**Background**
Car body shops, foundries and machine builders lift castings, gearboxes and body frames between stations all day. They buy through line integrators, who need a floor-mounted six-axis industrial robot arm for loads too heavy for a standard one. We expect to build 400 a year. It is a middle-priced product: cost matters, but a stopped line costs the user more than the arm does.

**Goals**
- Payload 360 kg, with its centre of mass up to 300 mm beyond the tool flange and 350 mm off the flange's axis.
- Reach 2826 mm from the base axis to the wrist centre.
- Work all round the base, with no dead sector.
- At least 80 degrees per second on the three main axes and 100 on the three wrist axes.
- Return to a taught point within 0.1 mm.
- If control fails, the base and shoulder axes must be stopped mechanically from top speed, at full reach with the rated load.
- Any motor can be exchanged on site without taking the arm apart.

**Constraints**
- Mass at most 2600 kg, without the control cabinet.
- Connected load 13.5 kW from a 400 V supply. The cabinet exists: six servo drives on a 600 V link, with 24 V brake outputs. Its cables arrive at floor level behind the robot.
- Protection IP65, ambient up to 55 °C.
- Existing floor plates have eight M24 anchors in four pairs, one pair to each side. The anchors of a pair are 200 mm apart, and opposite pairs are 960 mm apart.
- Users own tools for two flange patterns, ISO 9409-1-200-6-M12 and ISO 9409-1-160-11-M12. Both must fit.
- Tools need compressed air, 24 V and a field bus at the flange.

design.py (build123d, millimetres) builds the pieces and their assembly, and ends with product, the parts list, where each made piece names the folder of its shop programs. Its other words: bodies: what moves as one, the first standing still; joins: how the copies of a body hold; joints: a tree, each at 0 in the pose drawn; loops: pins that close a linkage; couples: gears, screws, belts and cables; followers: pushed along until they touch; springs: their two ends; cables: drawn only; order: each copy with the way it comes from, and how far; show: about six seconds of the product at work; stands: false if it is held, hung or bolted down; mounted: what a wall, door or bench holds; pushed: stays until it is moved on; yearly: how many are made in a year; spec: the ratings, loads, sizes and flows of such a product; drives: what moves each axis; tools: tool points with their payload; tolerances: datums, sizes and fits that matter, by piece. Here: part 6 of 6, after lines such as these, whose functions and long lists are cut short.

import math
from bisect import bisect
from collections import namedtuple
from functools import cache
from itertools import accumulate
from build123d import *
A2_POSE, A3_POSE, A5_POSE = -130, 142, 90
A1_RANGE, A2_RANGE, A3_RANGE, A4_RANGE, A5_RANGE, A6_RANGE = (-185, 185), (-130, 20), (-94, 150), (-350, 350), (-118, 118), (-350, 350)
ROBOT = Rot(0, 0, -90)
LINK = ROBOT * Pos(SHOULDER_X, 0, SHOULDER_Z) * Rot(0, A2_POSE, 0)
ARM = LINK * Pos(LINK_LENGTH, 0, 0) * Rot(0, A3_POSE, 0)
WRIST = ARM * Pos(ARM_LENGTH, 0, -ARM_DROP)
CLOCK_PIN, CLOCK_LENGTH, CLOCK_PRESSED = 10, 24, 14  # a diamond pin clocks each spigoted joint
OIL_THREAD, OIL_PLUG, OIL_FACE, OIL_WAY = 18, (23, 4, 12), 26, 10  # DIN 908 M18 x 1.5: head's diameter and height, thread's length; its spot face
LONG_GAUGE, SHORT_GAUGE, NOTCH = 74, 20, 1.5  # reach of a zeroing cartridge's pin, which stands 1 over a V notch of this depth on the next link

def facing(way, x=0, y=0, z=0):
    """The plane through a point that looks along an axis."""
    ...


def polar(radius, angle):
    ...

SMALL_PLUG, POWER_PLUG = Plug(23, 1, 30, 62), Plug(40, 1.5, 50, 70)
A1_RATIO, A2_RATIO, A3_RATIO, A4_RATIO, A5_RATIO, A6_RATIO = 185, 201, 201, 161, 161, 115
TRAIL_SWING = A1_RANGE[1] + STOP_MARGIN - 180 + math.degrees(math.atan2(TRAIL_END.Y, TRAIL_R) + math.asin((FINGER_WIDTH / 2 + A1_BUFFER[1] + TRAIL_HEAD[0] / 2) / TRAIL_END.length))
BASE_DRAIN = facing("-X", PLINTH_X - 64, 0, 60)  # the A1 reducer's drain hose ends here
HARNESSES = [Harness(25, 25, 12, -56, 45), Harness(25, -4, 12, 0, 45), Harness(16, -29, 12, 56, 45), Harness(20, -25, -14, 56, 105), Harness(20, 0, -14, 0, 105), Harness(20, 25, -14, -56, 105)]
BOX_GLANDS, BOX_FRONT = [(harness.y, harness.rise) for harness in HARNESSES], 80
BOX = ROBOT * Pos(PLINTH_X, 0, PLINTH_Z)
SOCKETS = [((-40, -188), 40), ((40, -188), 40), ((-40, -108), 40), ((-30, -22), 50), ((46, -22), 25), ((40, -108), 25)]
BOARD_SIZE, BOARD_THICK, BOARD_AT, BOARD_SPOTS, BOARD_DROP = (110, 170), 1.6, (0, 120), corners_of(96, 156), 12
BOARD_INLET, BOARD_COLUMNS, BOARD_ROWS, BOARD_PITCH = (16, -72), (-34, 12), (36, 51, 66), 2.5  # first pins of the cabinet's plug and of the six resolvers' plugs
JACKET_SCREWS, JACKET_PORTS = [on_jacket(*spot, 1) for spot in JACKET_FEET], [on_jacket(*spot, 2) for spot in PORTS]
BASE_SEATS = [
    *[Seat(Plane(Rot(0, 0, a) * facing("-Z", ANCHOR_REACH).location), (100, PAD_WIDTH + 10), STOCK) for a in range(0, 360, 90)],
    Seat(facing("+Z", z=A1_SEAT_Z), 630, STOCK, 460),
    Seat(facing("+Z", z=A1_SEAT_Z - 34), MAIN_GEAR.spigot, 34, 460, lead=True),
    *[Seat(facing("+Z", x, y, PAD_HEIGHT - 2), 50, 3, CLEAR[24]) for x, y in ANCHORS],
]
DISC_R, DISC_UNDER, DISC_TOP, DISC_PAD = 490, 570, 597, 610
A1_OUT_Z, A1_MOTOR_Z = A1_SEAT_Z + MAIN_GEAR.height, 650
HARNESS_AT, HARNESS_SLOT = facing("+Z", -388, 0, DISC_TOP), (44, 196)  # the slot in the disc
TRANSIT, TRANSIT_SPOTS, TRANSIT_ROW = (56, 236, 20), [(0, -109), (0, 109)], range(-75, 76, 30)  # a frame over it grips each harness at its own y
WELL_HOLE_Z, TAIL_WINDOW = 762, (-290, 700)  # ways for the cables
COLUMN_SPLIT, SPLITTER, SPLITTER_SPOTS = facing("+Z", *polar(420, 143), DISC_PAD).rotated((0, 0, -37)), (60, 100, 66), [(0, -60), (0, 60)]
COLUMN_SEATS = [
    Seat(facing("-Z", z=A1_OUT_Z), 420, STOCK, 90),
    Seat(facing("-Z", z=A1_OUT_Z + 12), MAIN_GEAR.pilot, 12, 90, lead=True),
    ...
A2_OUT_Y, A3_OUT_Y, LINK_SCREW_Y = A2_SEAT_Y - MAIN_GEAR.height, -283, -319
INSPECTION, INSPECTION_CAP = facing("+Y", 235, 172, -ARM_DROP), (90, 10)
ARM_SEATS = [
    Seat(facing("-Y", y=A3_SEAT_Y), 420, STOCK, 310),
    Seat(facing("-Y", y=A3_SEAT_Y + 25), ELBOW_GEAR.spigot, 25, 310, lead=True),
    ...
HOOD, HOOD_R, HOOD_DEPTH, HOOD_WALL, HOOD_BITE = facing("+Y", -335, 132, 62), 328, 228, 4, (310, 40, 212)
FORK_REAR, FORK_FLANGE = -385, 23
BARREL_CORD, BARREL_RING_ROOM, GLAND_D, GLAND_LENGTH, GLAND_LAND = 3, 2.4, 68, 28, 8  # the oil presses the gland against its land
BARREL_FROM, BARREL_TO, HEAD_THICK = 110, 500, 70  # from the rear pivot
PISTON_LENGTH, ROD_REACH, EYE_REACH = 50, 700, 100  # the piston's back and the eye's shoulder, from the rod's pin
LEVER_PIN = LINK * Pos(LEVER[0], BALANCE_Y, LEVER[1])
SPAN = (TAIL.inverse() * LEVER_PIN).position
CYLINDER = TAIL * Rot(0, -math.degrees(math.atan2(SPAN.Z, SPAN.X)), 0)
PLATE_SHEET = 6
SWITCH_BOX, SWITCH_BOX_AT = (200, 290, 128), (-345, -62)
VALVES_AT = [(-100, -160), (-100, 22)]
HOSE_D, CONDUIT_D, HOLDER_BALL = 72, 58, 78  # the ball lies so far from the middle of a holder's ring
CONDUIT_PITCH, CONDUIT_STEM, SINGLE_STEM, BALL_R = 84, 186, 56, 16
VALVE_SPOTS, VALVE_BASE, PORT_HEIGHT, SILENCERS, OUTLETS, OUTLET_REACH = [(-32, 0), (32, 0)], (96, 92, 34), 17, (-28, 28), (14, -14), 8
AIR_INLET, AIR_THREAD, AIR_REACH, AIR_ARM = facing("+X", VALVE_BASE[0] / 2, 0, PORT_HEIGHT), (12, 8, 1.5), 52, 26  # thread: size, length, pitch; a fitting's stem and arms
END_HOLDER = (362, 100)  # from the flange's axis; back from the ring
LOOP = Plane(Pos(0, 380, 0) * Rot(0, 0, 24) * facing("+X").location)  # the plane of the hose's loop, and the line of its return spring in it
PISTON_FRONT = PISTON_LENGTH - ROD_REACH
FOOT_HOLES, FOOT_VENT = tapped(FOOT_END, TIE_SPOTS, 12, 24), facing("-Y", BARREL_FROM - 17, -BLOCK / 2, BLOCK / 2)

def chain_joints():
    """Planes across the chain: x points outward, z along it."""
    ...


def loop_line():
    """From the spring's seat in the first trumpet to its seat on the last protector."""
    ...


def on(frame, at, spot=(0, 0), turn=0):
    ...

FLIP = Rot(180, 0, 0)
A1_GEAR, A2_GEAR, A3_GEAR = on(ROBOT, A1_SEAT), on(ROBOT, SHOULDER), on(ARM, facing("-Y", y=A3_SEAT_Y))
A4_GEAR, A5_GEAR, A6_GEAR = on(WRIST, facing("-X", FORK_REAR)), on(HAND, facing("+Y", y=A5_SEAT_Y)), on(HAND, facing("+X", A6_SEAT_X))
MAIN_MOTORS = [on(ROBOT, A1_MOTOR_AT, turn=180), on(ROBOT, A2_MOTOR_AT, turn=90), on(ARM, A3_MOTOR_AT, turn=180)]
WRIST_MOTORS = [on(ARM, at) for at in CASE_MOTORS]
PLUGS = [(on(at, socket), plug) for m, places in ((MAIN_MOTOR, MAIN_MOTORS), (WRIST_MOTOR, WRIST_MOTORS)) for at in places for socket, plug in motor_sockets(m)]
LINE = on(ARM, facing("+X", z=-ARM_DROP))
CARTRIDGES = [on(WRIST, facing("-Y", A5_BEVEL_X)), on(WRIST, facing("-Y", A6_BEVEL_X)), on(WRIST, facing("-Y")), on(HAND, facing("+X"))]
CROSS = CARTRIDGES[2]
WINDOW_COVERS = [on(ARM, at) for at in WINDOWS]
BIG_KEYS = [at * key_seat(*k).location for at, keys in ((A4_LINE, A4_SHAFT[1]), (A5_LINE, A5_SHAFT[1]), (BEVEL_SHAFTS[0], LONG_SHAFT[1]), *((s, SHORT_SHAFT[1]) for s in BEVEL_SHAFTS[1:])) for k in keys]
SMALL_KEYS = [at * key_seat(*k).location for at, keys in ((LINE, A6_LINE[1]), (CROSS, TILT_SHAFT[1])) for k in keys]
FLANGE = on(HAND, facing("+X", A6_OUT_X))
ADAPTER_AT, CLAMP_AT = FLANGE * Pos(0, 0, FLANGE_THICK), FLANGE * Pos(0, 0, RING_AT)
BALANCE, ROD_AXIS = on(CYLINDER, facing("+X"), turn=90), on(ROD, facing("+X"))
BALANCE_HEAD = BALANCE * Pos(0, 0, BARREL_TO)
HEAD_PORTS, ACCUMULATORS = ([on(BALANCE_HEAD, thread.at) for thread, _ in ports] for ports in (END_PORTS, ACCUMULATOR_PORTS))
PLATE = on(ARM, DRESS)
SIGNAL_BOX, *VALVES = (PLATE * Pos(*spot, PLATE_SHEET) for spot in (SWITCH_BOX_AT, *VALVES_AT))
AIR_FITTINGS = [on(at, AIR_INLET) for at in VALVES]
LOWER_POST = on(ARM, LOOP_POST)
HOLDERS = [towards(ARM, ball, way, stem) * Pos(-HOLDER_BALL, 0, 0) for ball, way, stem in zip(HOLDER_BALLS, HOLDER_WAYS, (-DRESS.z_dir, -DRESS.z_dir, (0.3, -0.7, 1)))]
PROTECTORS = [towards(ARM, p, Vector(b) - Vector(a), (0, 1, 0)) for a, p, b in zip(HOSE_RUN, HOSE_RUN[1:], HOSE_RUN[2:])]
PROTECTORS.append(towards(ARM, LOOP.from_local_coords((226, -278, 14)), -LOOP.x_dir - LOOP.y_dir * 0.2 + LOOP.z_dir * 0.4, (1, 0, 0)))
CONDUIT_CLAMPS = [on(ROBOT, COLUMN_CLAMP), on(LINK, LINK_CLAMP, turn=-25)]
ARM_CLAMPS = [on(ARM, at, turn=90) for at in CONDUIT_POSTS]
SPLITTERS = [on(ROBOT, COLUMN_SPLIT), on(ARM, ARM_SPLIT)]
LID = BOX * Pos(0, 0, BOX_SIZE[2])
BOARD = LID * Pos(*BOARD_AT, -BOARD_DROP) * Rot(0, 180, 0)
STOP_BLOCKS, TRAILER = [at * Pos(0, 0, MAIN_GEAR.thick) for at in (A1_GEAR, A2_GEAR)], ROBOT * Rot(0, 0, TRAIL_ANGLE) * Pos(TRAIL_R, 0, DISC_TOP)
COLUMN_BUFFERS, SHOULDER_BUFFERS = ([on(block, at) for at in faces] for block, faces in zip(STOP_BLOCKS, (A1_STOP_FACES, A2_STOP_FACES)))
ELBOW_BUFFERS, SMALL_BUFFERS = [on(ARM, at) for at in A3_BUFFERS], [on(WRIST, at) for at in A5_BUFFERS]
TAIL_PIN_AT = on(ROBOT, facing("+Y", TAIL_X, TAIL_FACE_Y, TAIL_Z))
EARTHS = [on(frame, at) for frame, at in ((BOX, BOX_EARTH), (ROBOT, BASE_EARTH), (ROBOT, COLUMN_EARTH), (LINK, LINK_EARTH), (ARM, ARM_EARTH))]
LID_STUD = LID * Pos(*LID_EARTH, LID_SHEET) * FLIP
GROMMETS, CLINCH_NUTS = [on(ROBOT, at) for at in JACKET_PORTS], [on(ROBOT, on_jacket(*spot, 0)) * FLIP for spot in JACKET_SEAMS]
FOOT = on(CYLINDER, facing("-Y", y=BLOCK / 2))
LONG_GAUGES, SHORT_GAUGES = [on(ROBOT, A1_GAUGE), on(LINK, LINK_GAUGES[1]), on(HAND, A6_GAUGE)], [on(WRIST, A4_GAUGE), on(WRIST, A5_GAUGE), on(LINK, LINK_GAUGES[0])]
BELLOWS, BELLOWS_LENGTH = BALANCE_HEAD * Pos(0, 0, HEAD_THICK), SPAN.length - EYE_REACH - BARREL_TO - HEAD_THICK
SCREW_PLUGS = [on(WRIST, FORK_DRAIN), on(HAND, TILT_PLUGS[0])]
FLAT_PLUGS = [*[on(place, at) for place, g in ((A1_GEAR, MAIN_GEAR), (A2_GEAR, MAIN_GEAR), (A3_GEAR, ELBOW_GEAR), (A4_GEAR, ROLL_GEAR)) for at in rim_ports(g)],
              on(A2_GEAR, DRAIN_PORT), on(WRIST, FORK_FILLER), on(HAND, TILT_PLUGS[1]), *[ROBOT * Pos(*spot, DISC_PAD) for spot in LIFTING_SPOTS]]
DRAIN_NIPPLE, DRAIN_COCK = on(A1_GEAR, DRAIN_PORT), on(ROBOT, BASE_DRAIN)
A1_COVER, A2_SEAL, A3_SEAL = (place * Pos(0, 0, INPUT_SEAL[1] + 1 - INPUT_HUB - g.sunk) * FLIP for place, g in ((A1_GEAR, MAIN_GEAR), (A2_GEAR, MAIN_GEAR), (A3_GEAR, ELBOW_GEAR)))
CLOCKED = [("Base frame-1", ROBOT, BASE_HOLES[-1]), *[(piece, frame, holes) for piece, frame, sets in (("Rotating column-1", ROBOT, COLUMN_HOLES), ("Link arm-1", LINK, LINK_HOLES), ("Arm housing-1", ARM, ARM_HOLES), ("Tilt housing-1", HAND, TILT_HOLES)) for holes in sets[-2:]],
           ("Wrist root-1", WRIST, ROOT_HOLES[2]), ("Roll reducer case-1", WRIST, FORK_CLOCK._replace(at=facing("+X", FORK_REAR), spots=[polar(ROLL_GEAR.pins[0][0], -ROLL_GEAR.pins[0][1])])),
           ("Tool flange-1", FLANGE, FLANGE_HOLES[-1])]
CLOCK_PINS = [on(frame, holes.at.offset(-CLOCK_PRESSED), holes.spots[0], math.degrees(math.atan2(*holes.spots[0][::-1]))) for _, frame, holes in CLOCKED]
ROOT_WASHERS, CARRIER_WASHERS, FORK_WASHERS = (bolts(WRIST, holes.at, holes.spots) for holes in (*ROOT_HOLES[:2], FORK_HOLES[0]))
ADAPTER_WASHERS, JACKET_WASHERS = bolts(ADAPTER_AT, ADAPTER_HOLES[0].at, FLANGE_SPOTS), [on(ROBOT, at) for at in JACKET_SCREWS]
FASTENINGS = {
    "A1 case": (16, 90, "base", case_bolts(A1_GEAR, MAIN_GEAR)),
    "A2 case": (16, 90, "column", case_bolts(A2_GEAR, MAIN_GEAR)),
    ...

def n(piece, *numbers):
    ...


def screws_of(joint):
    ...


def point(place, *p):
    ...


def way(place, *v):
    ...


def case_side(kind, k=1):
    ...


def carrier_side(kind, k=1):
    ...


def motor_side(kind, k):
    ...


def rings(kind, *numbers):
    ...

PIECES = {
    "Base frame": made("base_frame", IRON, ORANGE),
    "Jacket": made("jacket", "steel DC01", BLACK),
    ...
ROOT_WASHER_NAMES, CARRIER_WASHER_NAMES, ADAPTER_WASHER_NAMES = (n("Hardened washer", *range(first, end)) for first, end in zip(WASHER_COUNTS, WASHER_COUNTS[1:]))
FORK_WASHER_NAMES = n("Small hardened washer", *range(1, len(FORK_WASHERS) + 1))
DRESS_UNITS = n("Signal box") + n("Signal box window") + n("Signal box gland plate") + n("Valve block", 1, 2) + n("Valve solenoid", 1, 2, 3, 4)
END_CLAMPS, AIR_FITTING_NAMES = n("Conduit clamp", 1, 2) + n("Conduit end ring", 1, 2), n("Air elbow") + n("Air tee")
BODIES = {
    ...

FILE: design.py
    "link arm": n("Link arm") + n("Earth stud", 4) + carrier_side("Main", 2) + carrier_side("Elbow") + n("Lever pin") + n("Double conduit clamp", 2) + n("Hub cover", 1, 2) + n("Zeroing cartridge", 2) + n("Short zeroing cartridge", 3) + n("Clocking pin", 4, 5),
    "arm": n("Arm housing") + n("Gear case") + n("Motor hood") + n("Hood collar bush", 1, 2) + n("Wrist root") + n("Case dowel") + n("Case diamond pin") + case_side("Elbow") + carrier_side("Roll") + motor_side("Main", 3) + [c for k in (1, 2, 3) for c in motor_side("Wrist", k)]
    + n("Power plug", 3) + n("Servo plug", *range(3, 10)) + n("Elbow buffer", 1, 2) + n("Earth stud", 5) + n("A4 shaft bearing outer ring", 1, 2) + n("Circlip 90") + n("A4 shaft seal") + n("Motor plate", 1, 2) + n("Plate washer", *range(1, 9)) + n("Motor belt", 1, 2)
    + n("Belt window cover", 1, 2) + ROOT_WASHER_NAMES + CARRIER_WASHER_NAMES
    + n("Dress plate") + DRESS_UNITS + AIR_FITTING_NAMES + n("Holder post", 1, 2) + n("Post nut", 1, 2) + n("Long holder post")
    + n("Hose holder", 1, 2, 3) + n("Hose return spring") + n("Hose marker ring") + n("Hose protector", 1, 4) + END_CLAMPS + n("Harness splitter", 2)
    + n("Main motor O-ring", 3) + n("Wrist motor O-ring", 1, 2, 3) + n("A3 input seal") + n("Flat screw plug", 5, 6) + n("Inspection cap") + n("Short zeroing cartridge") + n("Clocking pin", 6, 7, 10),
    "fork": n("Wrist fork") + n("Belt cover") + n("Centring cap") + n("End cover") + n("Screw plug") + n("Flat screw plug", 7, 8, 10) + case_side("Roll") + carrier_side("Tilt")
    + n("Bearing cartridge", 1, 2, 3) + n("Cartridge seal", 1, 2, 3) + n("Cartridge O-ring", 1, 2, 3) + n("Cartridge bearing outer ring", *range(1, 7)) + n("Pulley bridge") + n("Bridge dowel") + n("Bridge clocking pin")
    + n("A5 shaft bearing outer ring") + n("Solid shaft bearing outer ring", 1, 2) + n("Circlip 72") + n("Circlip 42", 1, 2) + n("A5 belt") + n("A6 belt") + n("Small buffer", 1, 2) + n("Short zeroing cartridge", 2) + n("Clocking pin", 11)
    + FORK_WASHER_NAMES + n("Short roller pillar") + n("Long roller pillar") + n("Tension roller", 1, 2)  # the rollers idle on their pillars
    + n("Hose protector", 2, 3),
    "tilt": n("Tilt housing") + case_side("Tilt") + case_side("Hand") + n("Bearing cartridge", 4) + n("Cartridge seal", 4) + n("Cartridge O-ring", 4) + n("Cartridge bearing outer ring", 7, 8)
    + n("Trunnion bearing") + n("Trunnion seal") + n("Circlip 85") + n("Screw plug", 2) + n("Flat screw plug", 11) + n("Zeroing cartridge", 3) + n("Clocking pin", 8, 9),

    "flange": n("Tool flange") + n("Tool adapter") + n("Flange dowel") + n("Flange clamp") + carrier_side("Hand") + n("Clocking pin", 12) + ADAPTER_WASHER_NAMES,
    "A1 rotor": n("Main motor rotor", 1) + n("Main input gear", 1),
    "A2 rotor": n("Main motor rotor", 2) + n("Main input gear", 2),
    "A3 rotor": n("Main motor rotor", 3) + n("Elbow input gear"),
    "A4 rotor": n("Wrist motor rotor", 1) + n("A4 motor pulley") + n("Shaft end washer", 1),
    "A5 rotor": n("Wrist motor rotor", 2) + n("A5 motor pulley") + n("Shaft end washer", 2),
    "A6 rotor": n("Wrist motor rotor", 3) + n("Coupling motor hub") + n("Coupling spider") + n("Coupling shaft hub") + n("A6 drive shaft") + n("A6 input bevel gear") + n("Small shim", 1, 2) + n("Key 5", 1) + n("Solid shaft bearing inner ring"),
    "A4 shaft": n("A4 drive shaft") + n("A4 shaft pulley") + n("Shaft circlip 55") + n("Roll input gear") + n("Key 8", 1, 2) + n("A4 shaft bearing inner ring", 1, 2) + n("Needle bearing") + n("Needle bearing seal"),
    "A5 shaft": n("A5 drive shaft") + n("A5 shaft pulley") + n("Shaft circlip 30") + n("Bevel gear", 5) + n("Gear shim", 5) + n("Key 8", 3, 4) + n("A5 shaft bearing inner ring") + n("Steady bush", 1, 2) + n("A6 shaft seal"),
    "A5 bevel shaft": n("Long bevel shaft") + n("Bevel gear", 1) + n("Gear shim", 1) + n("Pulley", 1) + n("Shaft circlip 30", 2) + n("Shaft sealing cap", 1) + n("Pulley spacer") + n("Key 8", 5, 6) + n("Cartridge bearing inner ring", 1, 2),
    "A6 bevel shaft": n("Short bevel shaft", 1) + n("Bevel gear", 2) + n("Gear shim", 2) + n("Pulley", 2) + n("Shaft circlip 30", 3) + n("Shaft sealing cap", 2) + n("Key 8", 7, 8) + n("Cartridge bearing inner ring", 3, 4),
    "A6 cross shaft": n("Short bevel shaft", 2) + n("Bevel gear", 3) + n("Gear shim", 3) + n("Cross pulley") + n("Shaft circlip 30", 4) + n("Tilt shaft seal") + n("Key 8", 9, 10) + n("Cartridge bearing inner ring", 5, 6),
    "A6 neck shaft": n("Short bevel shaft", 3) + n("Bevel gear", 4) + n("Gear shim", 4) + n("Hand input gear") + n("Shaft sealing cap", 3) + n("Key 8", 11, 12) + n("Cartridge bearing inner ring", 7, 8),
    "A5 cross shaft": n("Tilt shaft") + n("Tilt pulley") + n("Clamping set") + n("Small shim", 3) + n("Tilt input gear") + n("Key 5", 2) + n("Solid shaft bearing inner ring", 2) + n("Shaft circlip 15"),
    "cylinder": n("Cylinder foot") + n("Cylinder barrel") + n("Cylinder head") + n("Tie rod", 1, 2, 3, 4) + n("Tie rod nut", 1, 2, 3, 4) + n("Rod gland") + n("Gland O-ring") + n("Accumulator", 1, 2) + n("Pressure gauge") + n("Filling valve") + n("Breather") + n("Barrel O-ring") + n("Eye bush", 1) + n("Rod bellows"),
    "rod": n("Piston rod") + n("Piston") + n("Piston seal") + n("Piston O-ring") + n("Rod eye") + n("Eye bush", 2),
}
for joint, (_, _, carried_by, _) in FASTENINGS.items():
    BODIES[carried_by] += screws_of(joint)


def hinge(name, base, moves, place, limits=None, pose=0):
    return {"name": name, "type": "hinge", "on": base, "moves": moves, "at": point(place), "axis": way(place), **({"range": [v - pose for v in limits]} if limits else {})}


def spinner(name, base, place):
    return hinge(name, base, name, place)


STROKE = [BARREL_FROM + ROD_REACH - SPAN.length, BARREL_TO + 8 + BARREL_RING_ROOM - PISTON_FRONT - SPAN.length]
JOINTS = [
    hinge("A1", "base", "column", ROBOT * Pos(0, 0, A1_OUT_Z - 40), A1_RANGE),
    hinge("A2", "column", "link arm", on(LINK, facing("+Y", y=A2_OUT_Y + 40)), A2_RANGE, A2_POSE),
    hinge("A3", "link arm", "arm", on(ARM, facing("+Y", y=A3_OUT_Y + 40)), A3_RANGE, A3_POSE),
    hinge("A4", "arm", "fork", on(WRIST, facing("+X", FORK_REAR - 60)), A4_RANGE),
    hinge("A5", "fork", "tilt", on(WRIST, facing("+Y")), A5_RANGE, A5_POSE),
    hinge("A6", "tilt", "flange", A6_GEAR, A6_RANGE),
    hinge("A1 stop", "column", "A1 stop", ROBOT * Pos(0, 0, DISC_TOP), (-TRAIL_SWING, TRAIL_SWING)),  # the slider runs in its milled slot, an arc about A1
    spinner("A1 rotor", "column", MAIN_MOTORS[0]), spinner("A2 rotor", "column", MAIN_MOTORS[1]), spinner("A3 rotor", "arm", MAIN_MOTORS[2]),
    # The wrist is a differential: a shaft that runs through a joint is carried round with it, and its turns count from the link beyond
    *[spinner(f"A{k + 4} rotor", base, at * FLIP) for k, (base, at) in enumerate(zip(("arm", "arm", "fork"), WRIST_MOTORS))],
    spinner("A4 shaft", "arm", LINE), spinner("A5 shaft", "fork", LINE),
    *[spinner(name, base, at * Pos(0, 0, 94)) for name, base, at in zip(("A5 bevel shaft", "A6 bevel shaft", "A6 cross shaft", "A6 neck shaft"), ("fork", "fork", "tilt", "tilt"), CARTRIDGES)],
    spinner("A5 cross shaft", "fork", CROSS),
    hinge("cylinder", "column", "cylinder", on(CYLINDER, facing("+Y")), (-21, 1)),
    {"name": "rod", "type": "slide", "on": "cylinder", "moves": "rod", "at": point(BALANCE_HEAD), "axis": way(BALANCE), "range": STROKE},
]


def couple(follows, drive, ratio, follower, driver, **more):
    return {"follows": follows, "drive": drive, "ratio": ratio, "between": [follower, driver], **more}


COUPLES = [
    couple("A1 rotor", "A1", A1_RATIO, "Main input gear-1", "Main reducer carrier-1", unit=True),
    couple("A2 rotor", "A2", A2_RATIO, "Main input gear-2", "Main reducer carrier-2", unit=True),
    couple("A3 rotor", "A3", -A3_RATIO, "Elbow input gear-1", "Elbow reducer case-1", unit=True),
    couple("A4 shaft", "A4", -A4_RATIO, "Roll input gear-1", "Roll reducer case-1", unit=True),
    {"follows": "A4 rotor", "drive": "A4 shaft", "between": ["A4 motor pulley-1", "A4 shaft pulley-1"], "belt": "Motor belt-1"},
    couple("A5 cross shaft", "A5", A5_RATIO, "Tilt input gear-1", "Tilt reducer case-1", unit=True),
    {"follows": "A5 bevel shaft", "drive": "A5 cross shaft", "between": ["Pulley-1", "Tilt pulley-1"], "belt": "A5 belt-1"},
    couple("A5 shaft", "A5 bevel shaft", 1, "Bevel gear-5", "Bevel gear-1"),
    {"follows": "A5 rotor", "drive": "A5 shaft", "between": ["A5 motor pulley-1", "A5 shaft pulley-1"], "belt": "Motor belt-2"},
    couple("A6 neck shaft", "A6", A6_RATIO, "Hand input gear-1", "Hand reducer carrier-1", unit=True),
    couple("A6 cross shaft", "A6 neck shaft", -1, "Bevel gear-3", "Bevel gear-4"),
    {"follows": "A6 bevel shaft", "drive": "A6 cross shaft", "between": ["Pulley-2", "Cross pulley-1"], "belt": "A6 belt-1"},
    couple("A6 rotor", "A6 bevel shaft", 1, "A6 input bevel gear-1", "Bevel gear-2"),
]


def pressed(hub, *others):
    return [[hub, other, "press"] for other in others]


BEVEL_SHAFT_NAMES, BEVEL_CLOSURES = n("Long bevel shaft") + n("Short bevel shaft", 1, 2, 3), n("Shaft sealing cap", 1, 2) + n("Tilt shaft seal") + n("Shaft sealing cap", 3)
# The gear case and the belt covers get flange sealant. The faces of reducers and wrist root carry torque and are joined dry, with a bead in the corner of the spigot only; it is not drawn
JOINS = [
    *pressed("Main motor rotor-1", "Main input gear-1"), *pressed("Main motor rotor-2", "Main input gear-2"), *pressed("Main motor rotor-3", "Elbow input gear-1"),
    *pressed("Wrist motor rotor-1", "A4 motor pulley-1"), *pressed("Wrist motor rotor-2", "A5 motor pulley-1"), *pressed("Wrist motor rotor-3", "Coupling motor hub-1"),
    *pressed("Main reducer case-1", "End cover-2", *n("Dowel sleeve", 1, 2)), *pressed("Main reducer case-2", "A2 input seal-1", *n("Dowel sleeve", 3, 4)), *pressed("Elbow reducer case-1", "A3 input seal-1"),
    *pressed("A4 drive shaft-1", "Roll input gear-1", "A4 shaft pulley-1", *n("A4 shaft bearing inner ring", 1, 2), "Needle bearing-1", "Needle bearing seal-1"),
    *pressed("A5 drive shaft-1", "Bevel gear-5", "A5 shaft pulley-1", "A5 shaft bearing inner ring-1", *n("Steady bush", 1, 2), "A6 shaft seal-1"),
    *pressed("A6 drive shaft-1", "A6 input bevel gear-1", "Solid shaft bearing inner ring-1"),
    *pressed("Box lid-1", "Lid earth stud-1"), *pressed("Jacket-1", *n("Clinch nut", *range(1, 7))),
    *[j for k, (shaft, out, closure) in enumerate(zip(BEVEL_SHAFT_NAMES, n("Pulley", 1, 2) + n("Cross pulley") + n("Hand input gear"), BEVEL_CLOSURES), 1)
      for j in pressed(shaft, f"Bevel gear-{k}", out, closure, *n("Cartridge bearing inner ring", 2 * k - 1, 2 * k)) + pressed(f"Bearing cartridge-{k}", f"Cartridge seal-{k}", *n("Cartridge bearing outer ring", 2 * k - 1, 2 * k))],
    *pressed("Tilt shaft-1", "Tilt input gear-1", "Solid shaft bearing inner ring-2"), *pressed("Pulley bridge-1", "Solid shaft bearing outer ring-2"),
    *pressed("Arm housing-1", "A4 shaft bearing outer ring-1", "Case dowel-1", "Case diamond pin-1", "Inspection cap-1"), *pressed("Tool flange-1", "Flange dowel-1"),
    *pressed("Wrist root-1", "A4 shaft bearing outer ring-2", "A4 shaft seal-1"),
    *pressed("Wrist fork-1", "A5 shaft bearing outer ring-1", "Solid shaft bearing outer ring-1", "End cover-1", "Centring cap-1", "Bridge dowel-1", "Bridge clocking pin-1"),
    *pressed("Tilt housing-1", "Trunnion bearing-1", "Trunnion seal-1"), *[[piece, f"Clocking pin-{k}", "press"] for k, (piece, _, _) in enumerate(CLOCKED, 1)],
    *pressed("Rotating column-1", "Tail pin-1"), *pressed("Link arm-1", "Hub cover-1", "Hub cover-2"), *pressed("Cylinder foot-1", "Eye bush-1"), *pressed("Rod eye-1", "Eye bush-2"), *pressed("Cylinder head-1", "Rod gland-1"),
    ["Flange clamp-1", "Tool flange-1", "clamp"], ["Clamping set-1", "Tilt shaft-1", "clamp"], ["Clamping set-1", "Tilt pulley-1", "clamp"], ["Coupling shaft hub-1", "A6 drive shaft-1", "clamp"],
]


def put(pieces, place, travel, *v):
    """The copies come in against the z of a place, or against another of its directions."""
    return {"put": [pieces] if isinstance(pieces, str) else pieces, "from": way(place, *v), "travel": travel}


def screw_in(joint):
    _, length, _, places = FASTENINGS[joint]
    return put(screws_of(joint), places[0], length + 5)


def screw_each(joint):
    _, length, _, places = FASTENINGS[joint]
    return [put(screw, at, length + 5) for screw, at in zip(screws_of(joint), places)]


def from_side(pieces, places, lift):
    """Pieces on a circle that are brought in from the side, one by one."""
    middle = sum((at.position for at in places), Vector()) / len(places)
    return [{"put": [piece], "path": [[lift * v for v in way(at)], list((at.position - middle).normalized() * 60)]} for piece, at in zip(pieces, places)]


def group(name, first, *steps):
    return {"group": name, "steps": [{"put": [first] if isinstance(first, str) else first}, *steps]}


def reducer(kind, k=1):
    return case_side(kind, k) + carrier_side(kind, k)


def key_in(size, k):
    return put(f"Key {size}-{k}", {8: BIG_KEYS, 5: SMALL_KEYS}[size][k - 1], 10)


def opened(piece):
    return {"put": [piece], "in_place": "opened"}


def wound(piece):
    return {"put": [piece], "in_place": "wound"}


def clock(*numbers):
    return [put(f"Clocking pin-{k}", CLOCK_PINS[k - 1], CLOCK_PRESSED + 4) for k in numbers]


def plug_up(*numbers):
    return [put(f"Flat screw plug-{k}", FLAT_PLUGS[k - 1], 24) for k in numbers]


def gauge(k):
    return put(f"Zeroing cartridge-{k}", LONG_GAUGES[k - 1], LONG_GAUGE + 2)


def short_gauge(k):
    return put(f"Short zeroing cartridge-{k}", SHORT_GAUGES[k - 1], SHORT_GAUGE + 2)


def cartridge(k):
    at = CARTRIDGES[k - 1]
    return group(f"cartridge {k}", f"Bearing cartridge-{k}", opened(f"Cartridge O-ring-{k}"), put(f"Cartridge seal-{k}", at, 30, *BACK), put(rings("Cartridge", 2 * k - 1), at, 20, *BACK), put(BEVEL_SHAFT_NAMES[k - 1], at, 130),
                 put(rings("Cartridge", 2 * k), at, 90), put(f"Gear shim-{k}", at, 30, *BACK), key_in(8, 2 * k + 3), put(f"Bevel gear-{k}", at, 30, *BACK),
                 put(BEVEL_CLOSURES[k - 1], at, 12, 0, 0, 1 if k == 3 else -1), *([put("Pulley spacer-1", at, 70)] if k == 1 else []), key_in(8, 2 * k + 4))


def belt_motor(k):
    """The A4 or the A5 motor on its plate, with its pulley."""
    at = WRIST_MOTORS[k - 1]
    return [group(f"A{k + 3} motor", f"Motor plate-{k}", put(f"Wrist motor O-ring-{k}", at, 20), put(motor_side("Wrist", k) + n("Wrist motor rotor", k), at, 80), screw_in(f"A{k + 3} motor"), put(f"A{k + 3} motor pulley-1", at, 80, *BACK),
                  put(f"Shaft end washer-{k}", at, 20, *BACK), screw_in(f"A{k + 3} pulley")),
            put(f"@A{k + 3} motor", at, 200)]


def main_motor(k, gear):
    return [group(f"A{k} motor", motor_side("Main", k) + n("Main motor rotor", k), put(gear, MAIN_MOTORS[k - 1], 90, *BACK)), put(f"Main motor O-ring-{k}", MAIN_MOTORS[k - 1], 20),
            put(f"@A{k} motor", MAIN_MOTORS[k - 1], 760), screw_in(f"A{k} motor")]


def stop_block(k, buffers, places):
    return [put(n("Dowel sleeve", 2 * k - 1, 2 * k), STOP_BLOCKS[k - 1], 25), group(f"A{k} stop block", f"A{k} stop block-1", *[put(buffer, at, 20) for buffer, at in zip(buffers, places)]), put(f"@A{k} stop block", STOP_BLOCKS[k - 1], 70), screw_in(f"A{k} stop")]


def earth(k):
    return put(f"Earth stud-{k}", EARTHS[k - 1], 14)


BACK = (0, 0, -1)
PLUG_NAMES = [name for k in (1, 2, 3) for name in n("Power plug", k) + n("Servo plug", k)] + n("Servo plug", *range(4, 10))
ORDER = [
    {"put": n("Base frame")}, *clock(1), put("Drain cock-1", DRAIN_COCK, 16), put("Chain shelf-1", ROBOT, 60), put(n("Shelf screw", *range(1, 7)), ROBOT, 20),
    put(n("Energy chain") + n("Chain end bracket"), ROBOT, 420, *polar(1, 285), 0), screw_in("chain"), put("Chain driver-1", ROBOT, 10), screw_in("chain end"),
    group("A1 reducer", reducer("Main", 1), put("End cover-2", A1_COVER, 14), put("Drain nipple-1", DRAIN_NIPPLE, 16), *plug_up(1, 2)),
    put("@A1 reducer", A1_GEAR, 220), screw_in("A1 case"), *stop_block(1, n("Column buffer", 1, 2), COLUMN_BUFFERS), earth(2),
    group("jacket", "Jacket-1", *[put(f"Clinch nut-{k + 1}", at, 8) for k, at in enumerate(CLINCH_NUTS)]), put("@jacket", ROBOT, 480),
    *[put(f"Jacket washer-{k}", at, 25) for k, at in enumerate(JACKET_WASHERS, 1)], *screw_each("jacket"),
    group("jacket plate", "Jacket plate-1", *[put(f"Grommet-{k + 1}", at, 10, *BACK) for k, at in enumerate(GROMMETS)]), put("@jacket plate", ROBOT, 480), *screw_each("jacket plate"),
    group("box", "Connector box-1", put(n("Cable gland", 1, 2) + n("Motor cable gland", 1, 2, 3) + n("Resolver cable gland"), ROBOT, 20, 1, 0, 0), earth(1), put("Lid gasket-1", LID, 10)), put("@box", ROBOT, 120, -1, 0, 0),
    put(n("Bonded seal M8", 1, 2, 3, 4), LID, 210), screw_in("box"),
    group("lid", "Box lid-1", put("Lid earth stud-1", LID, 20), put("Lid earth nut-1", LID_STUD, 16), put(n("Motor cable socket", 1, 2, 3) + n("Wrist cable socket") + n("Data cable socket", 1, 2), LID, 40),
          put(n("Motor socket nut", 1, 2, 3) + n("Wrist socket nut") + n("Data socket nut", 1, 2), LID, 35, *BACK), put(n("Standoff", 1, 2, 3, 4), LID, 15, *BACK),
          put(n("Bonded seal M4", 1, 2, 3, 4), LID, 5), screw_in("standoffs"), put("Resolver board-1", BOARD, 15), screw_in("board")), put("@lid", LID, 50), screw_in("lid"),
    group("column", "Rotating column-1", put("Trailing slider-1", ROBOT, 35, *BACK), *[{"put": pieces, "path": [[0, 0, 40], way(TRAILER, 300, 0, 0)]} for pieces in (n("Keep washer", 1, 2), screws_of("slider"))],
          put("Tail pin-1", TAIL_PIN_AT, 205), put("Cable transit-1", ROBOT, 20), screw_in("transit"), *clock(2, 3), earth(3)),
    put("@column", ROBOT, 100), screw_in("A1 carrier"), screw_in("chain driver"), put("Filler pipe-1", ROBOT, 500), *plug_up(*range(12, 18)), gauge(1), *main_motor(1, "Main input gear-1"),
    group("A2 reducer", reducer("Main", 2), put("A2 input seal-1", A2_SEAL, 14), *plug_up(3, 4, 9)),
    put("@A2 reducer", A2_GEAR, 140), screw_in("A2 case"), *stop_block(2, n("Shoulder buffer", 1, 2), SHOULDER_BUFFERS), *main_motor(2, "Main input gear-2"),

    group("piston", "Piston rod-1", opened("Piston O-ring-1"), put("Piston-1", BALANCE, 55, *BACK), opened("Piston seal-1")),
    group("eye", "Rod eye-1", put("Eye bush-2", A2_GEAR, 70)),
    group("gland", "Rod gland-1", opened("Gland O-ring-1")), group("head", "Cylinder head-1", put("@gland", BALANCE, 70, *BACK), put("Barrel O-ring-1", BALANCE, 15, *BACK)),
    group("counterbalance", "Cylinder foot-1", put("Breather-1", on(FOOT, FOOT_VENT), 12), put("Eye bush-1", A2_GEAR, 100), put("Cylinder barrel-1", BALANCE, 15), put("@piston", BALANCE, 360), put(n("Tie rod", 1, 2, 3, 4), BALANCE, 30), put("@head", BALANCE, 480),
          put(n("Tie rod nut", 1, 2, 3, 4), BALANCE, 20), put("Rod bellows-1", BALANCE, 280), put("@eye", BALANCE, 50), put(n("Accumulator", 1, 2), BALANCE, 20, *BACK), put("Pressure gauge-1", HEAD_PORTS[0], 15), put("Filling valve-1", HEAD_PORTS[1], 15)),
    group("link", "Link arm-1", put(n("Hub cover", 1, 2), A2_GEAR, 30, *BACK), put("@counterbalance", LINK, 220), put("Lever pin-1", A2_GEAR, 190), screw_in("lever pin"), *clock(4, 5), gauge(2), short_gauge(3), earth(4)),
    put("@link", A2_GEAR, 80), screw_in("A2 carrier"), put("Keep washer-3", A2_GEAR, 10), screw_in("tail pin"),  # the counterbalance is filled last, with the link arm upright

    *map(cartridge, (1, 2, 3, 4)),
    group("flange", "Tool flange-1", *clock(12), put("Flange dowel-1", FLANGE, 18)),  # both pins are pressed while the flange lies on the anvil
    group("hand", "Tilt housing-1", *[put(piece, A5_GEAR, 220) for piece in ("Trunnion seal-1", "Trunnion bearing-1", "Circlip 85-1")], *clock(8, 9), gauge(3),
          put("@cartridge 4", A6_GEAR, 200), screw_in("cartridge 4"), put("Hand input gear-1", A6_GEAR, 80), put(reducer("Hand"), A6_GEAR, 110), screw_in("A6 case"),
          put("@flange", FLANGE, 20), screw_in("flange"), put("Tool adapter-1", FLANGE, 15), put(ADAPTER_WASHER_NAMES, FLANGE, 55), screw_in("adapter"),
          put(reducer("Tilt"), A5_GEAR, 80), screw_in("A5 case"), put("Screw plug-2", SCREW_PLUGS[1], 15), *plug_up(11)),
    group("A5 line", "A5 drive shaft-1", put("Steady bush-1", LINE, 100, *BACK), put("A6 shaft seal-1", LINE, 10, *BACK), put("Steady bush-2", LINE, 100), put(rings("A5 shaft"), LINE, 60), put("Gear shim-5", LINE, 30), key_in(8, 4), put("Bevel gear-5", LINE, 30)),
    group("A4 line", "A4 drive shaft-1", put("Needle bearing-1", LINE, 30, *BACK), put("Needle bearing seal-1", LINE, 10, *BACK), put(rings("A4 shaft", 2), LINE, 80), key_in(8, 2), put("Roll input gear-1", LINE, 60)),
    group("A6 line", "A6 drive shaft-1", put("Small shim-2", LINE, 50), put(rings("Solid shaft"), LINE, 50), put("Small shim-1", LINE, 30), key_in(5, 1)),
    group("root", "Wrist root-1", put("A4 shaft seal-1", LINE, 60), put("@A4 line", LINE, 780), put("Circlip 90-1", LINE, 160), *clock(10)),
    group("A4 reducer", reducer("Roll"), *clock(11), *plug_up(7, 8)),
    group("tilt shaft", "Tilt shaft-1", key_in(5, 2), put("Tilt input gear-1", CROSS, 60, *BACK)),
    group("bridge", "Pulley bridge-1", put(rings("Solid shaft", 2), CROSS, 80, *BACK), put("Circlip 42-2", CROSS, 70, *BACK)),
    group("wrist", "Wrist fork-1", *[put(f"Small buffer-{k + 1}", at, 12) for k, at in enumerate(SMALL_BUFFERS)], put("@A6 line", LINE, 1200), put("Circlip 42-1", LINE, 110), put("A6 input bevel gear-1", LINE, 110), put("End cover-1", LINE, 15),
          put("@A5 line", LINE, 1100, *BACK), put("Circlip 72-1", LINE, 980, *BACK), put("@A4 reducer", LINE, 980, *BACK), put(FORK_WASHER_NAMES, LINE, 55), screw_in("A4 case"),
          put("@root", LINE, 980, *BACK), put(CARRIER_WASHER_NAMES, LINE, 145, *BACK), screw_in("A4 carrier"),
          put("@cartridge 1", CROSS, 170), screw_in("cartridge 1"), put("@cartridge 2", CROSS, 170), screw_in("cartridge 2"),
          put("@hand", LINE, 280), put("@cartridge 3", CROSS, 200), screw_in("cartridge 3"), put("@tilt shaft", A5_GEAR, 440),
          put(n("Pulley", 2) + n("Cross pulley"), CROSS, 80), put(n("Shaft circlip 30", 3, 4), CROSS, 60),
          *[step for k, pillar in enumerate(("Short roller pillar", "Long roller pillar"), 1) for step in (put(n(pillar) + n("Tension roller", k), CROSS, 80), screw_in(f"roller {k}"))],
          wound("A6 belt-1"), put("Tilt pulley-1", CROSS, 50), put("Clamping set-1", CROSS, 50), put("Small shim-3", CROSS, 25), put("Pulley-1", CROSS, 40), put("Shaft circlip 30-2", CROSS, 10), wound("A5 belt-1"),
          put(n("Bridge dowel") + n("Bridge clocking pin"), CROSS, 70), put("@bridge", CROSS, 80), screw_in("bridge"), put("Shaft circlip 15-1", CROSS, 10),
          put("Centring cap-1", A5_GEAR, 90), screw_in("A5 carrier"),  # until now an anvil backs the tilt shaft through the cap's bore, for the bridge's bearing
          put("Belt cover-1", CROSS, 45), screw_in("belt cover"), put("Screw plug-1", SCREW_PLUGS[0], 15), *plug_up(10), short_gauge(1), short_gauge(2)),
    group("A3 reducer", reducer("Elbow"), put("A3 input seal-1", A3_SEAL, 14), *plug_up(5, 6)),
    group("arm", "Arm housing-1", *clock(6, 7), put("@A3 reducer", A3_GEAR, 100), screw_in("A3 case"), put(n("Case dowel") + n("Case diamond pin"), LINE, 20, *BACK), put("Inspection cap-1", on(ARM, INSPECTION), 14),
          *[put(f"Elbow buffer-{k + 1}", at, 22) for k, at in enumerate(ELBOW_BUFFERS)], earth(5)),
    put("@arm", A3_GEAR, 80, *BACK), screw_in("A3 carrier"),
    put("@wrist", LINE, 700), *from_side(ROOT_WASHER_NAMES, ROOT_WASHERS, 55), *from_side(screws_of("wrist root"), ROOT_WASHERS, 55),
    put(rings("A4 shaft"), LINE, 130, *BACK), key_in(8, 1), put("A4 shaft pulley-1", LINE, 110, *BACK), put("Shaft circlip 55-1", LINE, 80, *BACK), wound("Motor belt-1"),
    key_in(8, 3), put("A5 shaft pulley-1", LINE, 80, *BACK), put("Shaft circlip 30-1", LINE, 50, *BACK), wound("Motor belt-2"), put("Coupling shaft hub-1", LINE, 40, *BACK), put("Coupling spider-1", LINE, 20, *BACK),
    put("Gear case-1", LINE, 110, *BACK), put(screws_of("gear case"), LINE, 200, *BACK), *belt_motor(1), *belt_motor(2),
    put(n("Plate washer", *range(1, 9)), LINE, 330, *BACK), put(screws_of("motor plates"), LINE, 360, *BACK), *screw_each("draw"), put(n("Belt window cover", 1, 2), WINDOW_COVERS[0], 10), screw_in("windows"),
    group("A6 motor", motor_side("Wrist", 3) + n("Wrist motor rotor", 3), put("Coupling motor hub-1", LINE, 40)), put("Wrist motor O-ring-3", LINE, 20, *BACK), put("@A6 motor", LINE, 330, *BACK), screw_in("A6 motor"),
    *main_motor(3, "Elbow input gear-1"),  # it goes in and out past the wrist's shafts

    {"put": PLUG_NAMES[:2], "path": [[0, 0, -18], [50 * v for v in way(ROBOT, -1, 0, 0)], [0, 0, 300]]}, *[put(name, at, 18) for name, (at, _) in zip(PLUG_NAMES[2:], PLUGS[2:])],
    put("Harness splitter-1", SPLITTERS[0], 10), put(screws_of("column splitter"), SPLITTERS[0], SPLITTER[2] + 20), put("Harness splitter-2", SPLITTERS[1], 10), screw_in("arm splitter"),
    *[put(f"Double conduit clamp-{k + 1}", at, 24) for k, at in enumerate(CONDUIT_CLAMPS)], put(END_CLAMPS, ARM_CLAMPS[0], 24),
    group("dress plate", "Dress plate-1", put(DRESS_UNITS, PLATE, 10), screw_in("dress units"), put(AIR_FITTING_NAMES, AIR_FITTINGS[0], 12), *[put(n("Holder post", k) + n("Hose holder", k), PLATE, 25) for k in (1, 2)], put(n("Post nut", 1, 2), PLATE, 20, *BACK)),
    put("Motor hood-1", on(ARM, HOOD), 120), put(n("Hood collar bush", 1, 2), on(ARM, HOOD), 230), screw_in("hood"), put("@dress plate", PLATE, 30), screw_in("dress plate"), put(n("Long holder post") + n("Hose holder", 3), LOWER_POST, 25),
    {"put": n("Flange clamp"), "path": [[100 * v for v in way(FLANGE)], [200 * v for v in way(FLANGE, 0, 1, 0)]]},
    {"put": n("Hose return spring"), "path": [[-24 * v for v in way(HOLDERS[0])], [200 * v for v in way(ARM, 0, 1, 0)]]},
    put(n("Hose marker ring") + n("Hose protector", 1, 2, 3), ARM, 200, 0, 1, 0), put("Hose protector-4", PROTECTORS[4], 30),
]


def via(moving, frame, *points):
    """Points of a cable in a frame: x, y, z, and the way that it heads where that is given."""
    return [[moving, point(frame, *p[:3]), way(frame, *p[3:]) if p[3:] else None] for p in points]


def along(moving, place, *heights):
    """Points on the z axis of a place, passed in the order given."""
    return via(moving, place, *[(0, 0, z, 0, 0, 1 if len(heights) < 2 or heights[1] > heights[0] else -1) for z in heights])


def cable(d, finish, *runs):
    stations = [s for run in runs for s in run]
    for before, here, after in zip(stations[:1] + stations, stations, stations[1:] + stations[-1:]):
        heading = (Vector(here[1]) - Vector(before[1])).normalized() if before is not here else Vector()
        heading += (Vector(after[1]) - Vector(here[1])).normalized() if after is not here else Vector()
        here[2] = [round(v, 6) for v in (Vector(here[2]) if here[2] else heading).normalized()]
    return {"d": d, "finish": finish, "through": stations}


def base_harness(k):
    """From its gland, along its lane in the energy chain, and up through the column's transit."""
    harness, (entry, rise), x, y = HARNESSES[k], HARNESS_BENDS[k], HARNESS_AT.origin.X, TRANSIT_ROW[k]
    lane = harness.lane, harness.layer, 0, 0, 0, 1
    return (via("base", BOX, (*in_gland(k), 1, 0, 0)) + via("base", ROBOT, (*JACKET_PORTS[k].origin, 1, 0, 0), (*entry, 0.4, -1, 0))
            + [station for at in chain_joints()[:-1:2] for station in via("base", on(ROBOT, at), lane)] + via("column", on(ROBOT, chain_joints()[-1]), lane)
            + via("column", ROBOT, (*rise, 1, 0), (x, y, DISC_TOP, 0, 0, 1), (x, y, DISC_TOP + TRANSIT[2], 0, 0, 1)))


def in_gland(k):
    return BOX_FRONT - 12, *BOX_GLANDS[k]


def tails(d, socket, k, *run):
    """The cores of a harness, from their socket to the gland in which its sheath ends."""
    return cable(d, LEAD_BLACK, from_socket(socket), via("base", BOX, *run, (*in_gland(k), 1, 0, 0)))


def into_conduit(k, across=0, up=0):
    return via("column", CONDUIT_CLAMPS[0], (-30, across, CONDUIT_STEM + k * CONDUIT_PITCH + up, 1, 0, 0))


def into_splitter(u, v):
    return via("column", SPLITTERS[0], (u, v, SPLITTER[2], 0, 0, -1))


def from_socket(k):
    return via("base", LID, (*SOCKETS[k][0], -22, 0, 0, -1))


def motor_lead(k, moving, *run):
    """Power to the first plug of each motor, resolver to the second."""
    at, plug = PLUGS[k]
    return cable(9 if k % 2 else 14 if plug is POWER_PLUG else 12, LEAD_BLACK, along(moving, at, plug.length), *run)


def conduit(k, inside, loop):
    stem = CONDUIT_STEM + k * CONDUIT_PITCH
    return cable(CONDUIT_D, HOSE, via("column", CONDUIT_CLAMPS[0], (-30, 0, stem, 1, 0, 0), (30, 0, stem, 1, 0, 0)), via("column", ROBOT, (200, -492 - 90 * k, 660 - 14 * k, 1, -0.05, 0), (380, -508 - 88 * k, 840, 0, 0, 1)),
                 via("link arm", CONDUIT_CLAMPS[1], (-30, 0, stem, 1, 0, 0), (30, 0, stem, 1, 0, 0)), via("link arm", LINK, *inside), via("arm", ARM, *loop),
                 via("arm", ARM_CLAMPS[1 - k], (-30, 0, SINGLE_STEM, 1, 0, 0), (30, 0, SINGLE_STEM, 1, 0, 0)))


def from_conduit(k, across=0, up=0):
    return via("arm", ARM_CLAMPS[k], (30, across, SINGLE_STEM + up, 1, 0, 0))


def board_plug(x, y, pins, sense):
    return via("base", BOARD, (x + BOARD_PITCH * (pins - 1) / 2, y, BOARD_THICK + 7, 0, 0, sense))


def into_hose(u, v):
    return via("arm", HOLDERS[2], (u, v, HOSE_MOUTH, 0, 0, 1))


def earth_lead(moving, stud, *run):
    return cable(5, "#9bb52c plastic", *run, via(moving, stud, (0, 0, 12, 0, 0, -1)))


def air_line(k, valve, y):
    """From a valve's outlet, in lane k behind the valves and along the plate's edge, and down to the hose."""
    back, bend, level = -VALVE_BASE[0] / 2 - OUTLET_REACH, 48 + 11 * k, PLATE_SHEET + PORT_HEIGHT
    turn, edge = VALVES_AT[0][0] + back, 96 + bend
    return (via("arm", valve, (back, y, PORT_HEIGHT, -1, 0, 0), (back - bend, y + bend, PORT_HEIGHT, 0, 1, 0)) + via("arm", PLATE, (turn - bend, edge - bend, level, 0, 1, 0), (turn, edge, level, 1, 0, 0), (-10, edge, level, 1, 0, 0))
            + via("arm", ARM, (272 + 6 * k, 196 + 11 * k, 120), (290 + 11 * k, 245, -100)) + into_hose(11 * k - 16, -12))


def at_fitting(k, side, sense):
    return via("arm", AIR_FITTINGS[k], (side * AIR_ARM, 0, AIR_REACH, sense, 0, 0))


def hanging(d, finish, *points):
    return cable(d, finish, via("flange", CLAMP_AT * Pos(END_HOLDER[0], 0, 0), *points))

# Supply: the cabinet's six drives (600 V DC link; 25 A and 70 A at peak for A1 to A3, 12 and 30 A for A4 to A6), which fuse and guard their outputs, and
# its brake outputs (24 V, 1.5 A each) feed a socket for each main motor and one for the wrist's three; the stop circuit in the cabinet opens both. The data socket brings 24 V to the resolver board, which fuses it at 0.5 A, and takes its serial line back.
# All power cables are screened chain cables for 90 C. Each main motor has a harness of its own (20; four cores of 10 mm2 and a brake pair), which carries 32 A among the others in the chain at 55 C.
# The wrist motors share one (25; ten cores of 4 mm2 and three brake pairs), which carries 18 A there. Those of A1 and A2 end at the column splitter; the other two go on by the inner conduit to the arm splitter.
# From there, in free air, a lead of 14 (4 mm2, 28 A) takes phases, earth and brake to each main motor, and one of 12 (2.5 mm2, 21 A) to each wrist motor.
# Resolver harness (16): from the board to the column splitter, and on (14) to the arm splitter. A lead of 9 takes excitation, sine, cosine and the winding's thermistor to each motor.
# Tool supply (25; air at 6 bar, field bus and 24 V, 4 A): by the outer conduit to the signal box, the valves' middle ports and the hose that ends at the flange;
# both outlets of each valve go on through the hose. The hose winds round the wrist, so a fitted dress pack leaves A4 and A6 about half a turn each way; the ranges are the bare robot's
# Earth: a core of the motor harness goes to a stud on the lid, the box and each link up to the arm. Each cable of several cores is drawn as one
HOSE, LEAD_BLACK, AIR_TUBE, HOSE_MOUTH = "#1b1c1e plastic", "black rubber", "#d8d5c8 plastic", -110
SPRING_LINE, FAN_OUT = loop_line(), (-12, 125, HARNESSES[2].rise)  # there the resolver harness parts into six leads
# Where each harness turns into the chain, and where it begins to rise (with its slant there)
HARNESS_BENDS = [((-343, -122, 183), (-346, -199, 471, -0.5)), ((-331, -87, 169), (-336, -161, 472, -0.4)), ((-324, -61, 151), (-330, -123, 470, -0.4)),
                 ((-326, -59, 209), (-323, -123, 448, -0.4)), ((-331, -99, 217), (-356, -102, 445, -0.2)), ((-334, -155, 216), (-386, -79, 447, -0.1))]
CABLES = [
    tails(12, 4, 0, (19, -46, 77)), tails(18, 3, 1, (-9, -13, 93)), tails(14, 2, 3, (-40, -57, 104), (-6, 21, 94)), tails(14, 0, 4, (-39, -135, 101), (-5, -37, 93)), tails(14, 1, 5, (-24, -173, 77), (-23, -93, 62)),
    cable(25, LEAD_BLACK, base_harness(0), via("column", ROBOT, (-370, -121, 704), (-331, -252, 718), (-323, -453, 695)), into_conduit(1)),
    cable(25, LEAD_BLACK, base_harness(1), via("column", ROBOT, (-360, -100, 717), (-311, -237, 738), (-286, -432, 689)), into_conduit(0, 0, 10)),
    cable(16, LEAD_BLACK, via("base", BOX, (*FAN_OUT, 0, -1, 0), (12, 74, FAN_OUT[2])), base_harness(2), via("column", ROBOT, (-405, 25, 722), (-397, 148, 768)), into_splitter(-14, -30)),
    cable(20, LEAD_BLACK, base_harness(3), via("column", ROBOT, (-352, -48, 709), (-305, -232, 675), (-285, -390, 665)), into_conduit(0, 0, -12.5)),
    cable(20, LEAD_BLACK, base_harness(4), via("column", ROBOT, (-353, 150, 806)), into_splitter(-14, 30)),
    cable(20, LEAD_BLACK, base_harness(5), via("column", ROBOT, (-381, 106, 735), (-360, 205, 760)), into_splitter(-14, 0)),
    cable(8, "green plastic", from_socket(5), via("base", BOX, (38, -52, 114), (8, 15, 120)), board_plug(*BOARD_INLET, 4, -1)),
    *[cable(5, "grey plastic", board_plug(x, y, 8, 1), via("base", BOX, (FAN_OUT[0] - math.copysign(3, x), FAN_OUT[1], FAN_OUT[2] + 5 - 5 * k, 0, -1, 0))) for x in BOARD_COLUMNS for k, y in enumerate(BOARD_ROWS)],
    cable(16, LEAD_BLACK, along("base", DRAIN_NIPPLE, 34, 130), via("base", ROBOT, (-300, 24, BASE_DRAIN.origin.Z, -1, -0.3, 0), (-440, 0, BASE_DRAIN.origin.Z, -1, 0, 0)), along("base", DRAIN_COCK, -OIL_PLUG[2])),  # A1's drain hose
    *[motor_lead(k, "column", via("column", ROBOT, *run), into_splitter(16, v)) for k, (v, run) in enumerate([
        (-34, [(-206, 9, 746, -1, 0.2, 0), (-269, 44, 750), (-326, 144, 755)]), (-12, [(-200, 48, WELL_HOLE_Z, -1, 0.2, 0), (-272, 54, WELL_HOLE_Z), (-318, 150, 794)]),
        (34, [(421, 180, 912), (297, 226, 881), (174, 270, 843), (7, 299, 803), (-156, 301, 768)]), (12, [(444, 184, 902, -1, 0, -0.3), (352, 258, 876, -0.6, 1, -0.25), (240, 335, 864), (0, 330, 827), (-220, 305, 766)])])],
    cable(14, LEAD_BLACK, via("column", SPLITTERS[0], (SPLITTER[0] / 2, -25, 42, 1, -0.6, 0)), via("column", ROBOT, (-305, 110, 651), (-305, 0, 653), (-321, -242, 670), (-298, -377, 682)), into_conduit(0, 15, -3.5)),
    conduit(0, [(480, -490, -40), (1038, -466, 24, 1, 0, 0.3), (1220, -516, 61, 0.8, -0.4, -0.3)], [(15, -552, 40, 0.3, 0, 0.9), (105, -504, 146, 0.8, 0.6, 0.3), (234, -340, 196)]),
    conduit(1, [(480, -585, -70), (800, -560, -40), (1074, -528, 37), (1202, -592, 22, 0.6, -0.6, -0.5)], [(80, -649, 19, 0.5, -0.3, 0.8), (178, -643, 106, 0.8, 0.4, 0.4), (309, -406, 127)]),
    *[cable(d, LEAD_BLACK, from_conduit(1, across, up), via("arm", ARM, (235 - across, -20, 187 + up), (185 - across, 130 - across, 164 + up), (60, 136 + height, 172 + up)), via("arm", SPLITTERS[1], (-up, -SPLITTER[1] / 2, height, 0, 1, 0)))
      for d, across, up, height in ((25, 0, -10, 36), (20, 0, 12.5, 42), (14, 15, 3.5, 20))],
    *[motor_lead(4 + k, "arm", via("arm", ARM, (-124 - 24 * k, 215, 70 - 40 * k), (-112 - 26 * k, 170, 152, 0, 0, 1))) for k in (0, 1)],
    *[motor_lead(6 + k, "arm", via("arm", ARM, *run, (-150, 150 + 26 * (k % 2), 200 - 18 * (k // 2), 1, 0, 0))) for k, run in enumerate([
        [(-320, 150, 140)], [(-320, 150, 185)], [(-345, 160, -215), (-335, 235, -60), (-325, 235, 110), (-245, 190, 178)], [(-365, 160, -150), (-360, 220, -20), (-335, 215, 125), (-250, 200, 192)],
        [(-420, 150, -60), (-380, 190, 60), (-290, 175, 152)], [(-430, 150, 0), (-385, 195, 90), (-290, 195, 165)]])],
    *[cable(18, finish, from_conduit(0, across, up), via("arm", ARM, (335 - across, -10, 178 + up), (338 - across, 135, 118 + up), (350 - across, 205, -20), (335 - across, 250, -135)), into_hose(across, 12))
      for finish, across, up in (("#d08a96 plastic", -10, 12), ("#22403e plastic", 10, -6))],
    cable(9, LEAD_BLACK, from_conduit(0, 14, 12), via("arm", ARM, (290, -10, 200), (215, 170, 190), (130, 290, 250)), via("arm", PLATE, (-135, 290, 30), (-215, 235, 52), (SWITCH_BOX_AT[0] + 40, SWITCH_BOX_AT[1] + 189, 48, 0, -1, 0))),
    *[cable(6, LEAD_BLACK, via("arm", PLATE, (SWITCH_BOX_AT[0] + 40 * k, SWITCH_BOX_AT[1] + 189, 84, 0, 1, 0), (-265, 180 - 10 * k, 110), (-190, 110, 165), (x - 30, y + 30, 172), (x, y + 6, 138, 0, 0, -1))) for k, (x, y) in enumerate(VALVES_AT)],
    *[cable(10, AIR_TUBE if k % 2 else LEAD_BLACK, air_line(k, valve, y)) for k, (valve, y) in enumerate((valve, y) for valve in VALVES[::-1] for y in OUTLETS)],
    cable(10, AIR_TUBE, from_conduit(0, -14, -12), via("arm", ARM, (365, -20, 182), (344, 53, 199), (275, 103, 229)), at_fitting(1, 1, -1)),
    cable(10, AIR_TUBE, at_fitting(1, -1, -1), at_fitting(0, 1, -1)),
    earth_lead("base", LID_STUD * Pos(0, 0, 6), via("base", BOX, (-36, -135, 101, 1, -0.3, 0.4))),
    earth_lead("base", EARTHS[0], via("base", BOX, (-39, -137, 100, 0, -0.6, -1))),
    earth_lead("base", EARTHS[1], via("base", ROBOT, (-404, 54, 234, 0.2, 1, 0))),
    earth_lead("column", EARTHS[2], via("column", SPLITTERS[0], (0, -SPLITTER[1] / 2, 44, 0, -1, 0))),
    earth_lead("link arm", EARTHS[3], via("link arm", CONDUIT_CLAMPS[1], (-34, 0, CONDUIT_STEM - CONDUIT_D / 2, 0, 0, -1))),
    earth_lead("arm", EARTHS[4], from_conduit(1, -16, -4), via("arm", ARM, (282, -73, 188), (314, -79, 168))),
    cable(HOSE_D, HOSE, along("arm", HOLDERS[2], HOSE_MOUTH, 40), via("arm", PROTECTORS[4], (0, 0, 0, 0, 0, -1)),
          via("arm", on(ARM, LOOP), *[(*(SPRING_LINE @ (k / 8)), *-(SPRING_LINE % (k / 8))) for k in range(7, 0, -1)]), along("arm", HOLDERS[0], -25, 25), along("arm", HOLDERS[1], -30, 30),
          *[along(moving, at, 0) for moving, at in zip(("arm", "arm", "fork", "fork"), PROTECTORS)], via("flange", CLAMP_AT, (END_HOLDER[0], 0, -120, 0, 0, 1), (END_HOLDER[0], 0, -60, 0, 0, 1))),
    hanging(10, LEAD_BLACK, (14, 14, -62, 0.4, 1, 0), (75, 75, -35), (100, 70, 40), (20, 65, 100), (-45, 75, 40), (-35, 75, -35), (-14, 14, -62, 0.2, -1, 0)),
    hanging(8, LEAD_BLACK, (14, -14, -62, 0.4, -1, 0), (65, -70, -30), (80, -50, 45), (30, -15, 82), (0, 0, 30, 0, 0, -1)),
    hanging(6, AIR_TUBE, (4, -20, -58, 0.5, -1, 0), (120, -70, -20), (125, -40, 130), (10, 0, 160), (-110, -40, 110), (-95, -70, -10), (-8, -20, -58, 0.5, 1, 0)),
]


def spigot_drawing(face, seat):
    """A reducer's face and the seat of its spigot are the datums of a casting."""
    wall = point(seat.at.location, seat.d / 2, 0, seat.height / 2)
    return {"general": "ISO 2768-mK", "datums": [point(face.at.location, seat.d / 2 + 10, 0, 0), wall], "features": [{"at": wall, "size": "H7", "ra": 1.6}]}


product = {
    "name": "Six-axis heavy industrial robot arm, 360 kg payload",
    "yearly": 400,
    "pieces": PIECES, "bodies": BODIES, "joins": JOINS, "joints": JOINTS, "couples": COUPLES,
    "loops": [{"between": ["rod", "link arm"], "at": point(LEVER_PIN), "axis": way(A2_GEAR)}],
    "followers": [{"joint": "A1 stop", "between": ["Trailing slider-1", "Column buffer-1", "Column buffer-2"], "pushed": True}],
    "springs": [{"copy": "Rod bellows-1", "from": ["cylinder", point(BELLOWS)], "to": ["rod", point(BELLOWS, 0, 0, BELLOWS_LENGTH)]}],
    "drives": [  # the motor's torque times the ratio and 0.8 to 0.85, or the reducer's rating where that is less; top speed takes a motor up to 2% over its nominal one
        {"joint": "A1", "by": ["Main motor stator-1", "Main motor rotor-1"], "rated": 7500, "peak": 19000, "speed": 98, "brake": True},
        {"joint": "A2", "by": ["Main motor stator-2", "Main motor rotor-2"], "rated": 8200, "peak": 22000, "speed": 91, "brake": True},
        {"joint": "A3", "by": ["Main motor stator-3", "Main motor rotor-3"], "rated": 8200, "peak": 20000, "speed": 89, "brake": True},
        {"joint": "A4", "by": ["Wrist motor stator-1", "Wrist motor rotor-1"], "rated": 2700, "peak": 5400, "speed": 110, "brake": True},
        {"joint": "A5", "by": ["Wrist motor stator-2", "Wrist motor rotor-2"], "rated": 2700, "peak": 5400, "speed": 112, "brake": True, "with": "A4"},
        {"joint": "A6", "by": ["Wrist motor stator-3", "Wrist motor rotor-3"], "rated": 1600, "peak": 3600, "speed": 157, "brake": True, "with": "A4"},  # this motor turns with A5 as well
    ],
    "tools": [{"on": "Tool flange-1", "at": point(ADAPTER_AT), "payload_kg": 360}],  # the drives are sized for the load's centre 300 beyond the flange and 350 off its axis
    "tolerances": {"Base frame": spigot_drawing(*BASE_SEATS[4:6]), "Rotating column": spigot_drawing(*COLUMN_SEATS[4:6]), "Arm housing": spigot_drawing(*ARM_SEATS[:2])},
    "cables": CABLES, "order": ORDER,
    "stands": False, "mounted": ["Base frame-1"],
    "show": [{"move": {"A1": 50, "A2": 45, "A3": -45, "A5": -20}, "seconds": 1.5}, {"move": {"A2": 85, "A3": -70, "A5": -3}, "seconds": 1}, {"move": {"A2": 45, "A3": -55, "A4": 40, "A5": -30}, "seconds": 1},
             {"move": {"A1": -50, "A4": -40, "A6": 60}, "seconds": 1.5}, {"move": {"A1": 0, "A2": 0, "A3": 0, "A4": 0, "A5": 0, "A6": 0}, "seconds": 1.5}],
    "spec": {"grams": 2350000, "volts": 400, "watts": 13500, "ip": 65, "ambient": 55, "loads": [{"in": "Cylinder barrel-1", "bar": 320}]},
}
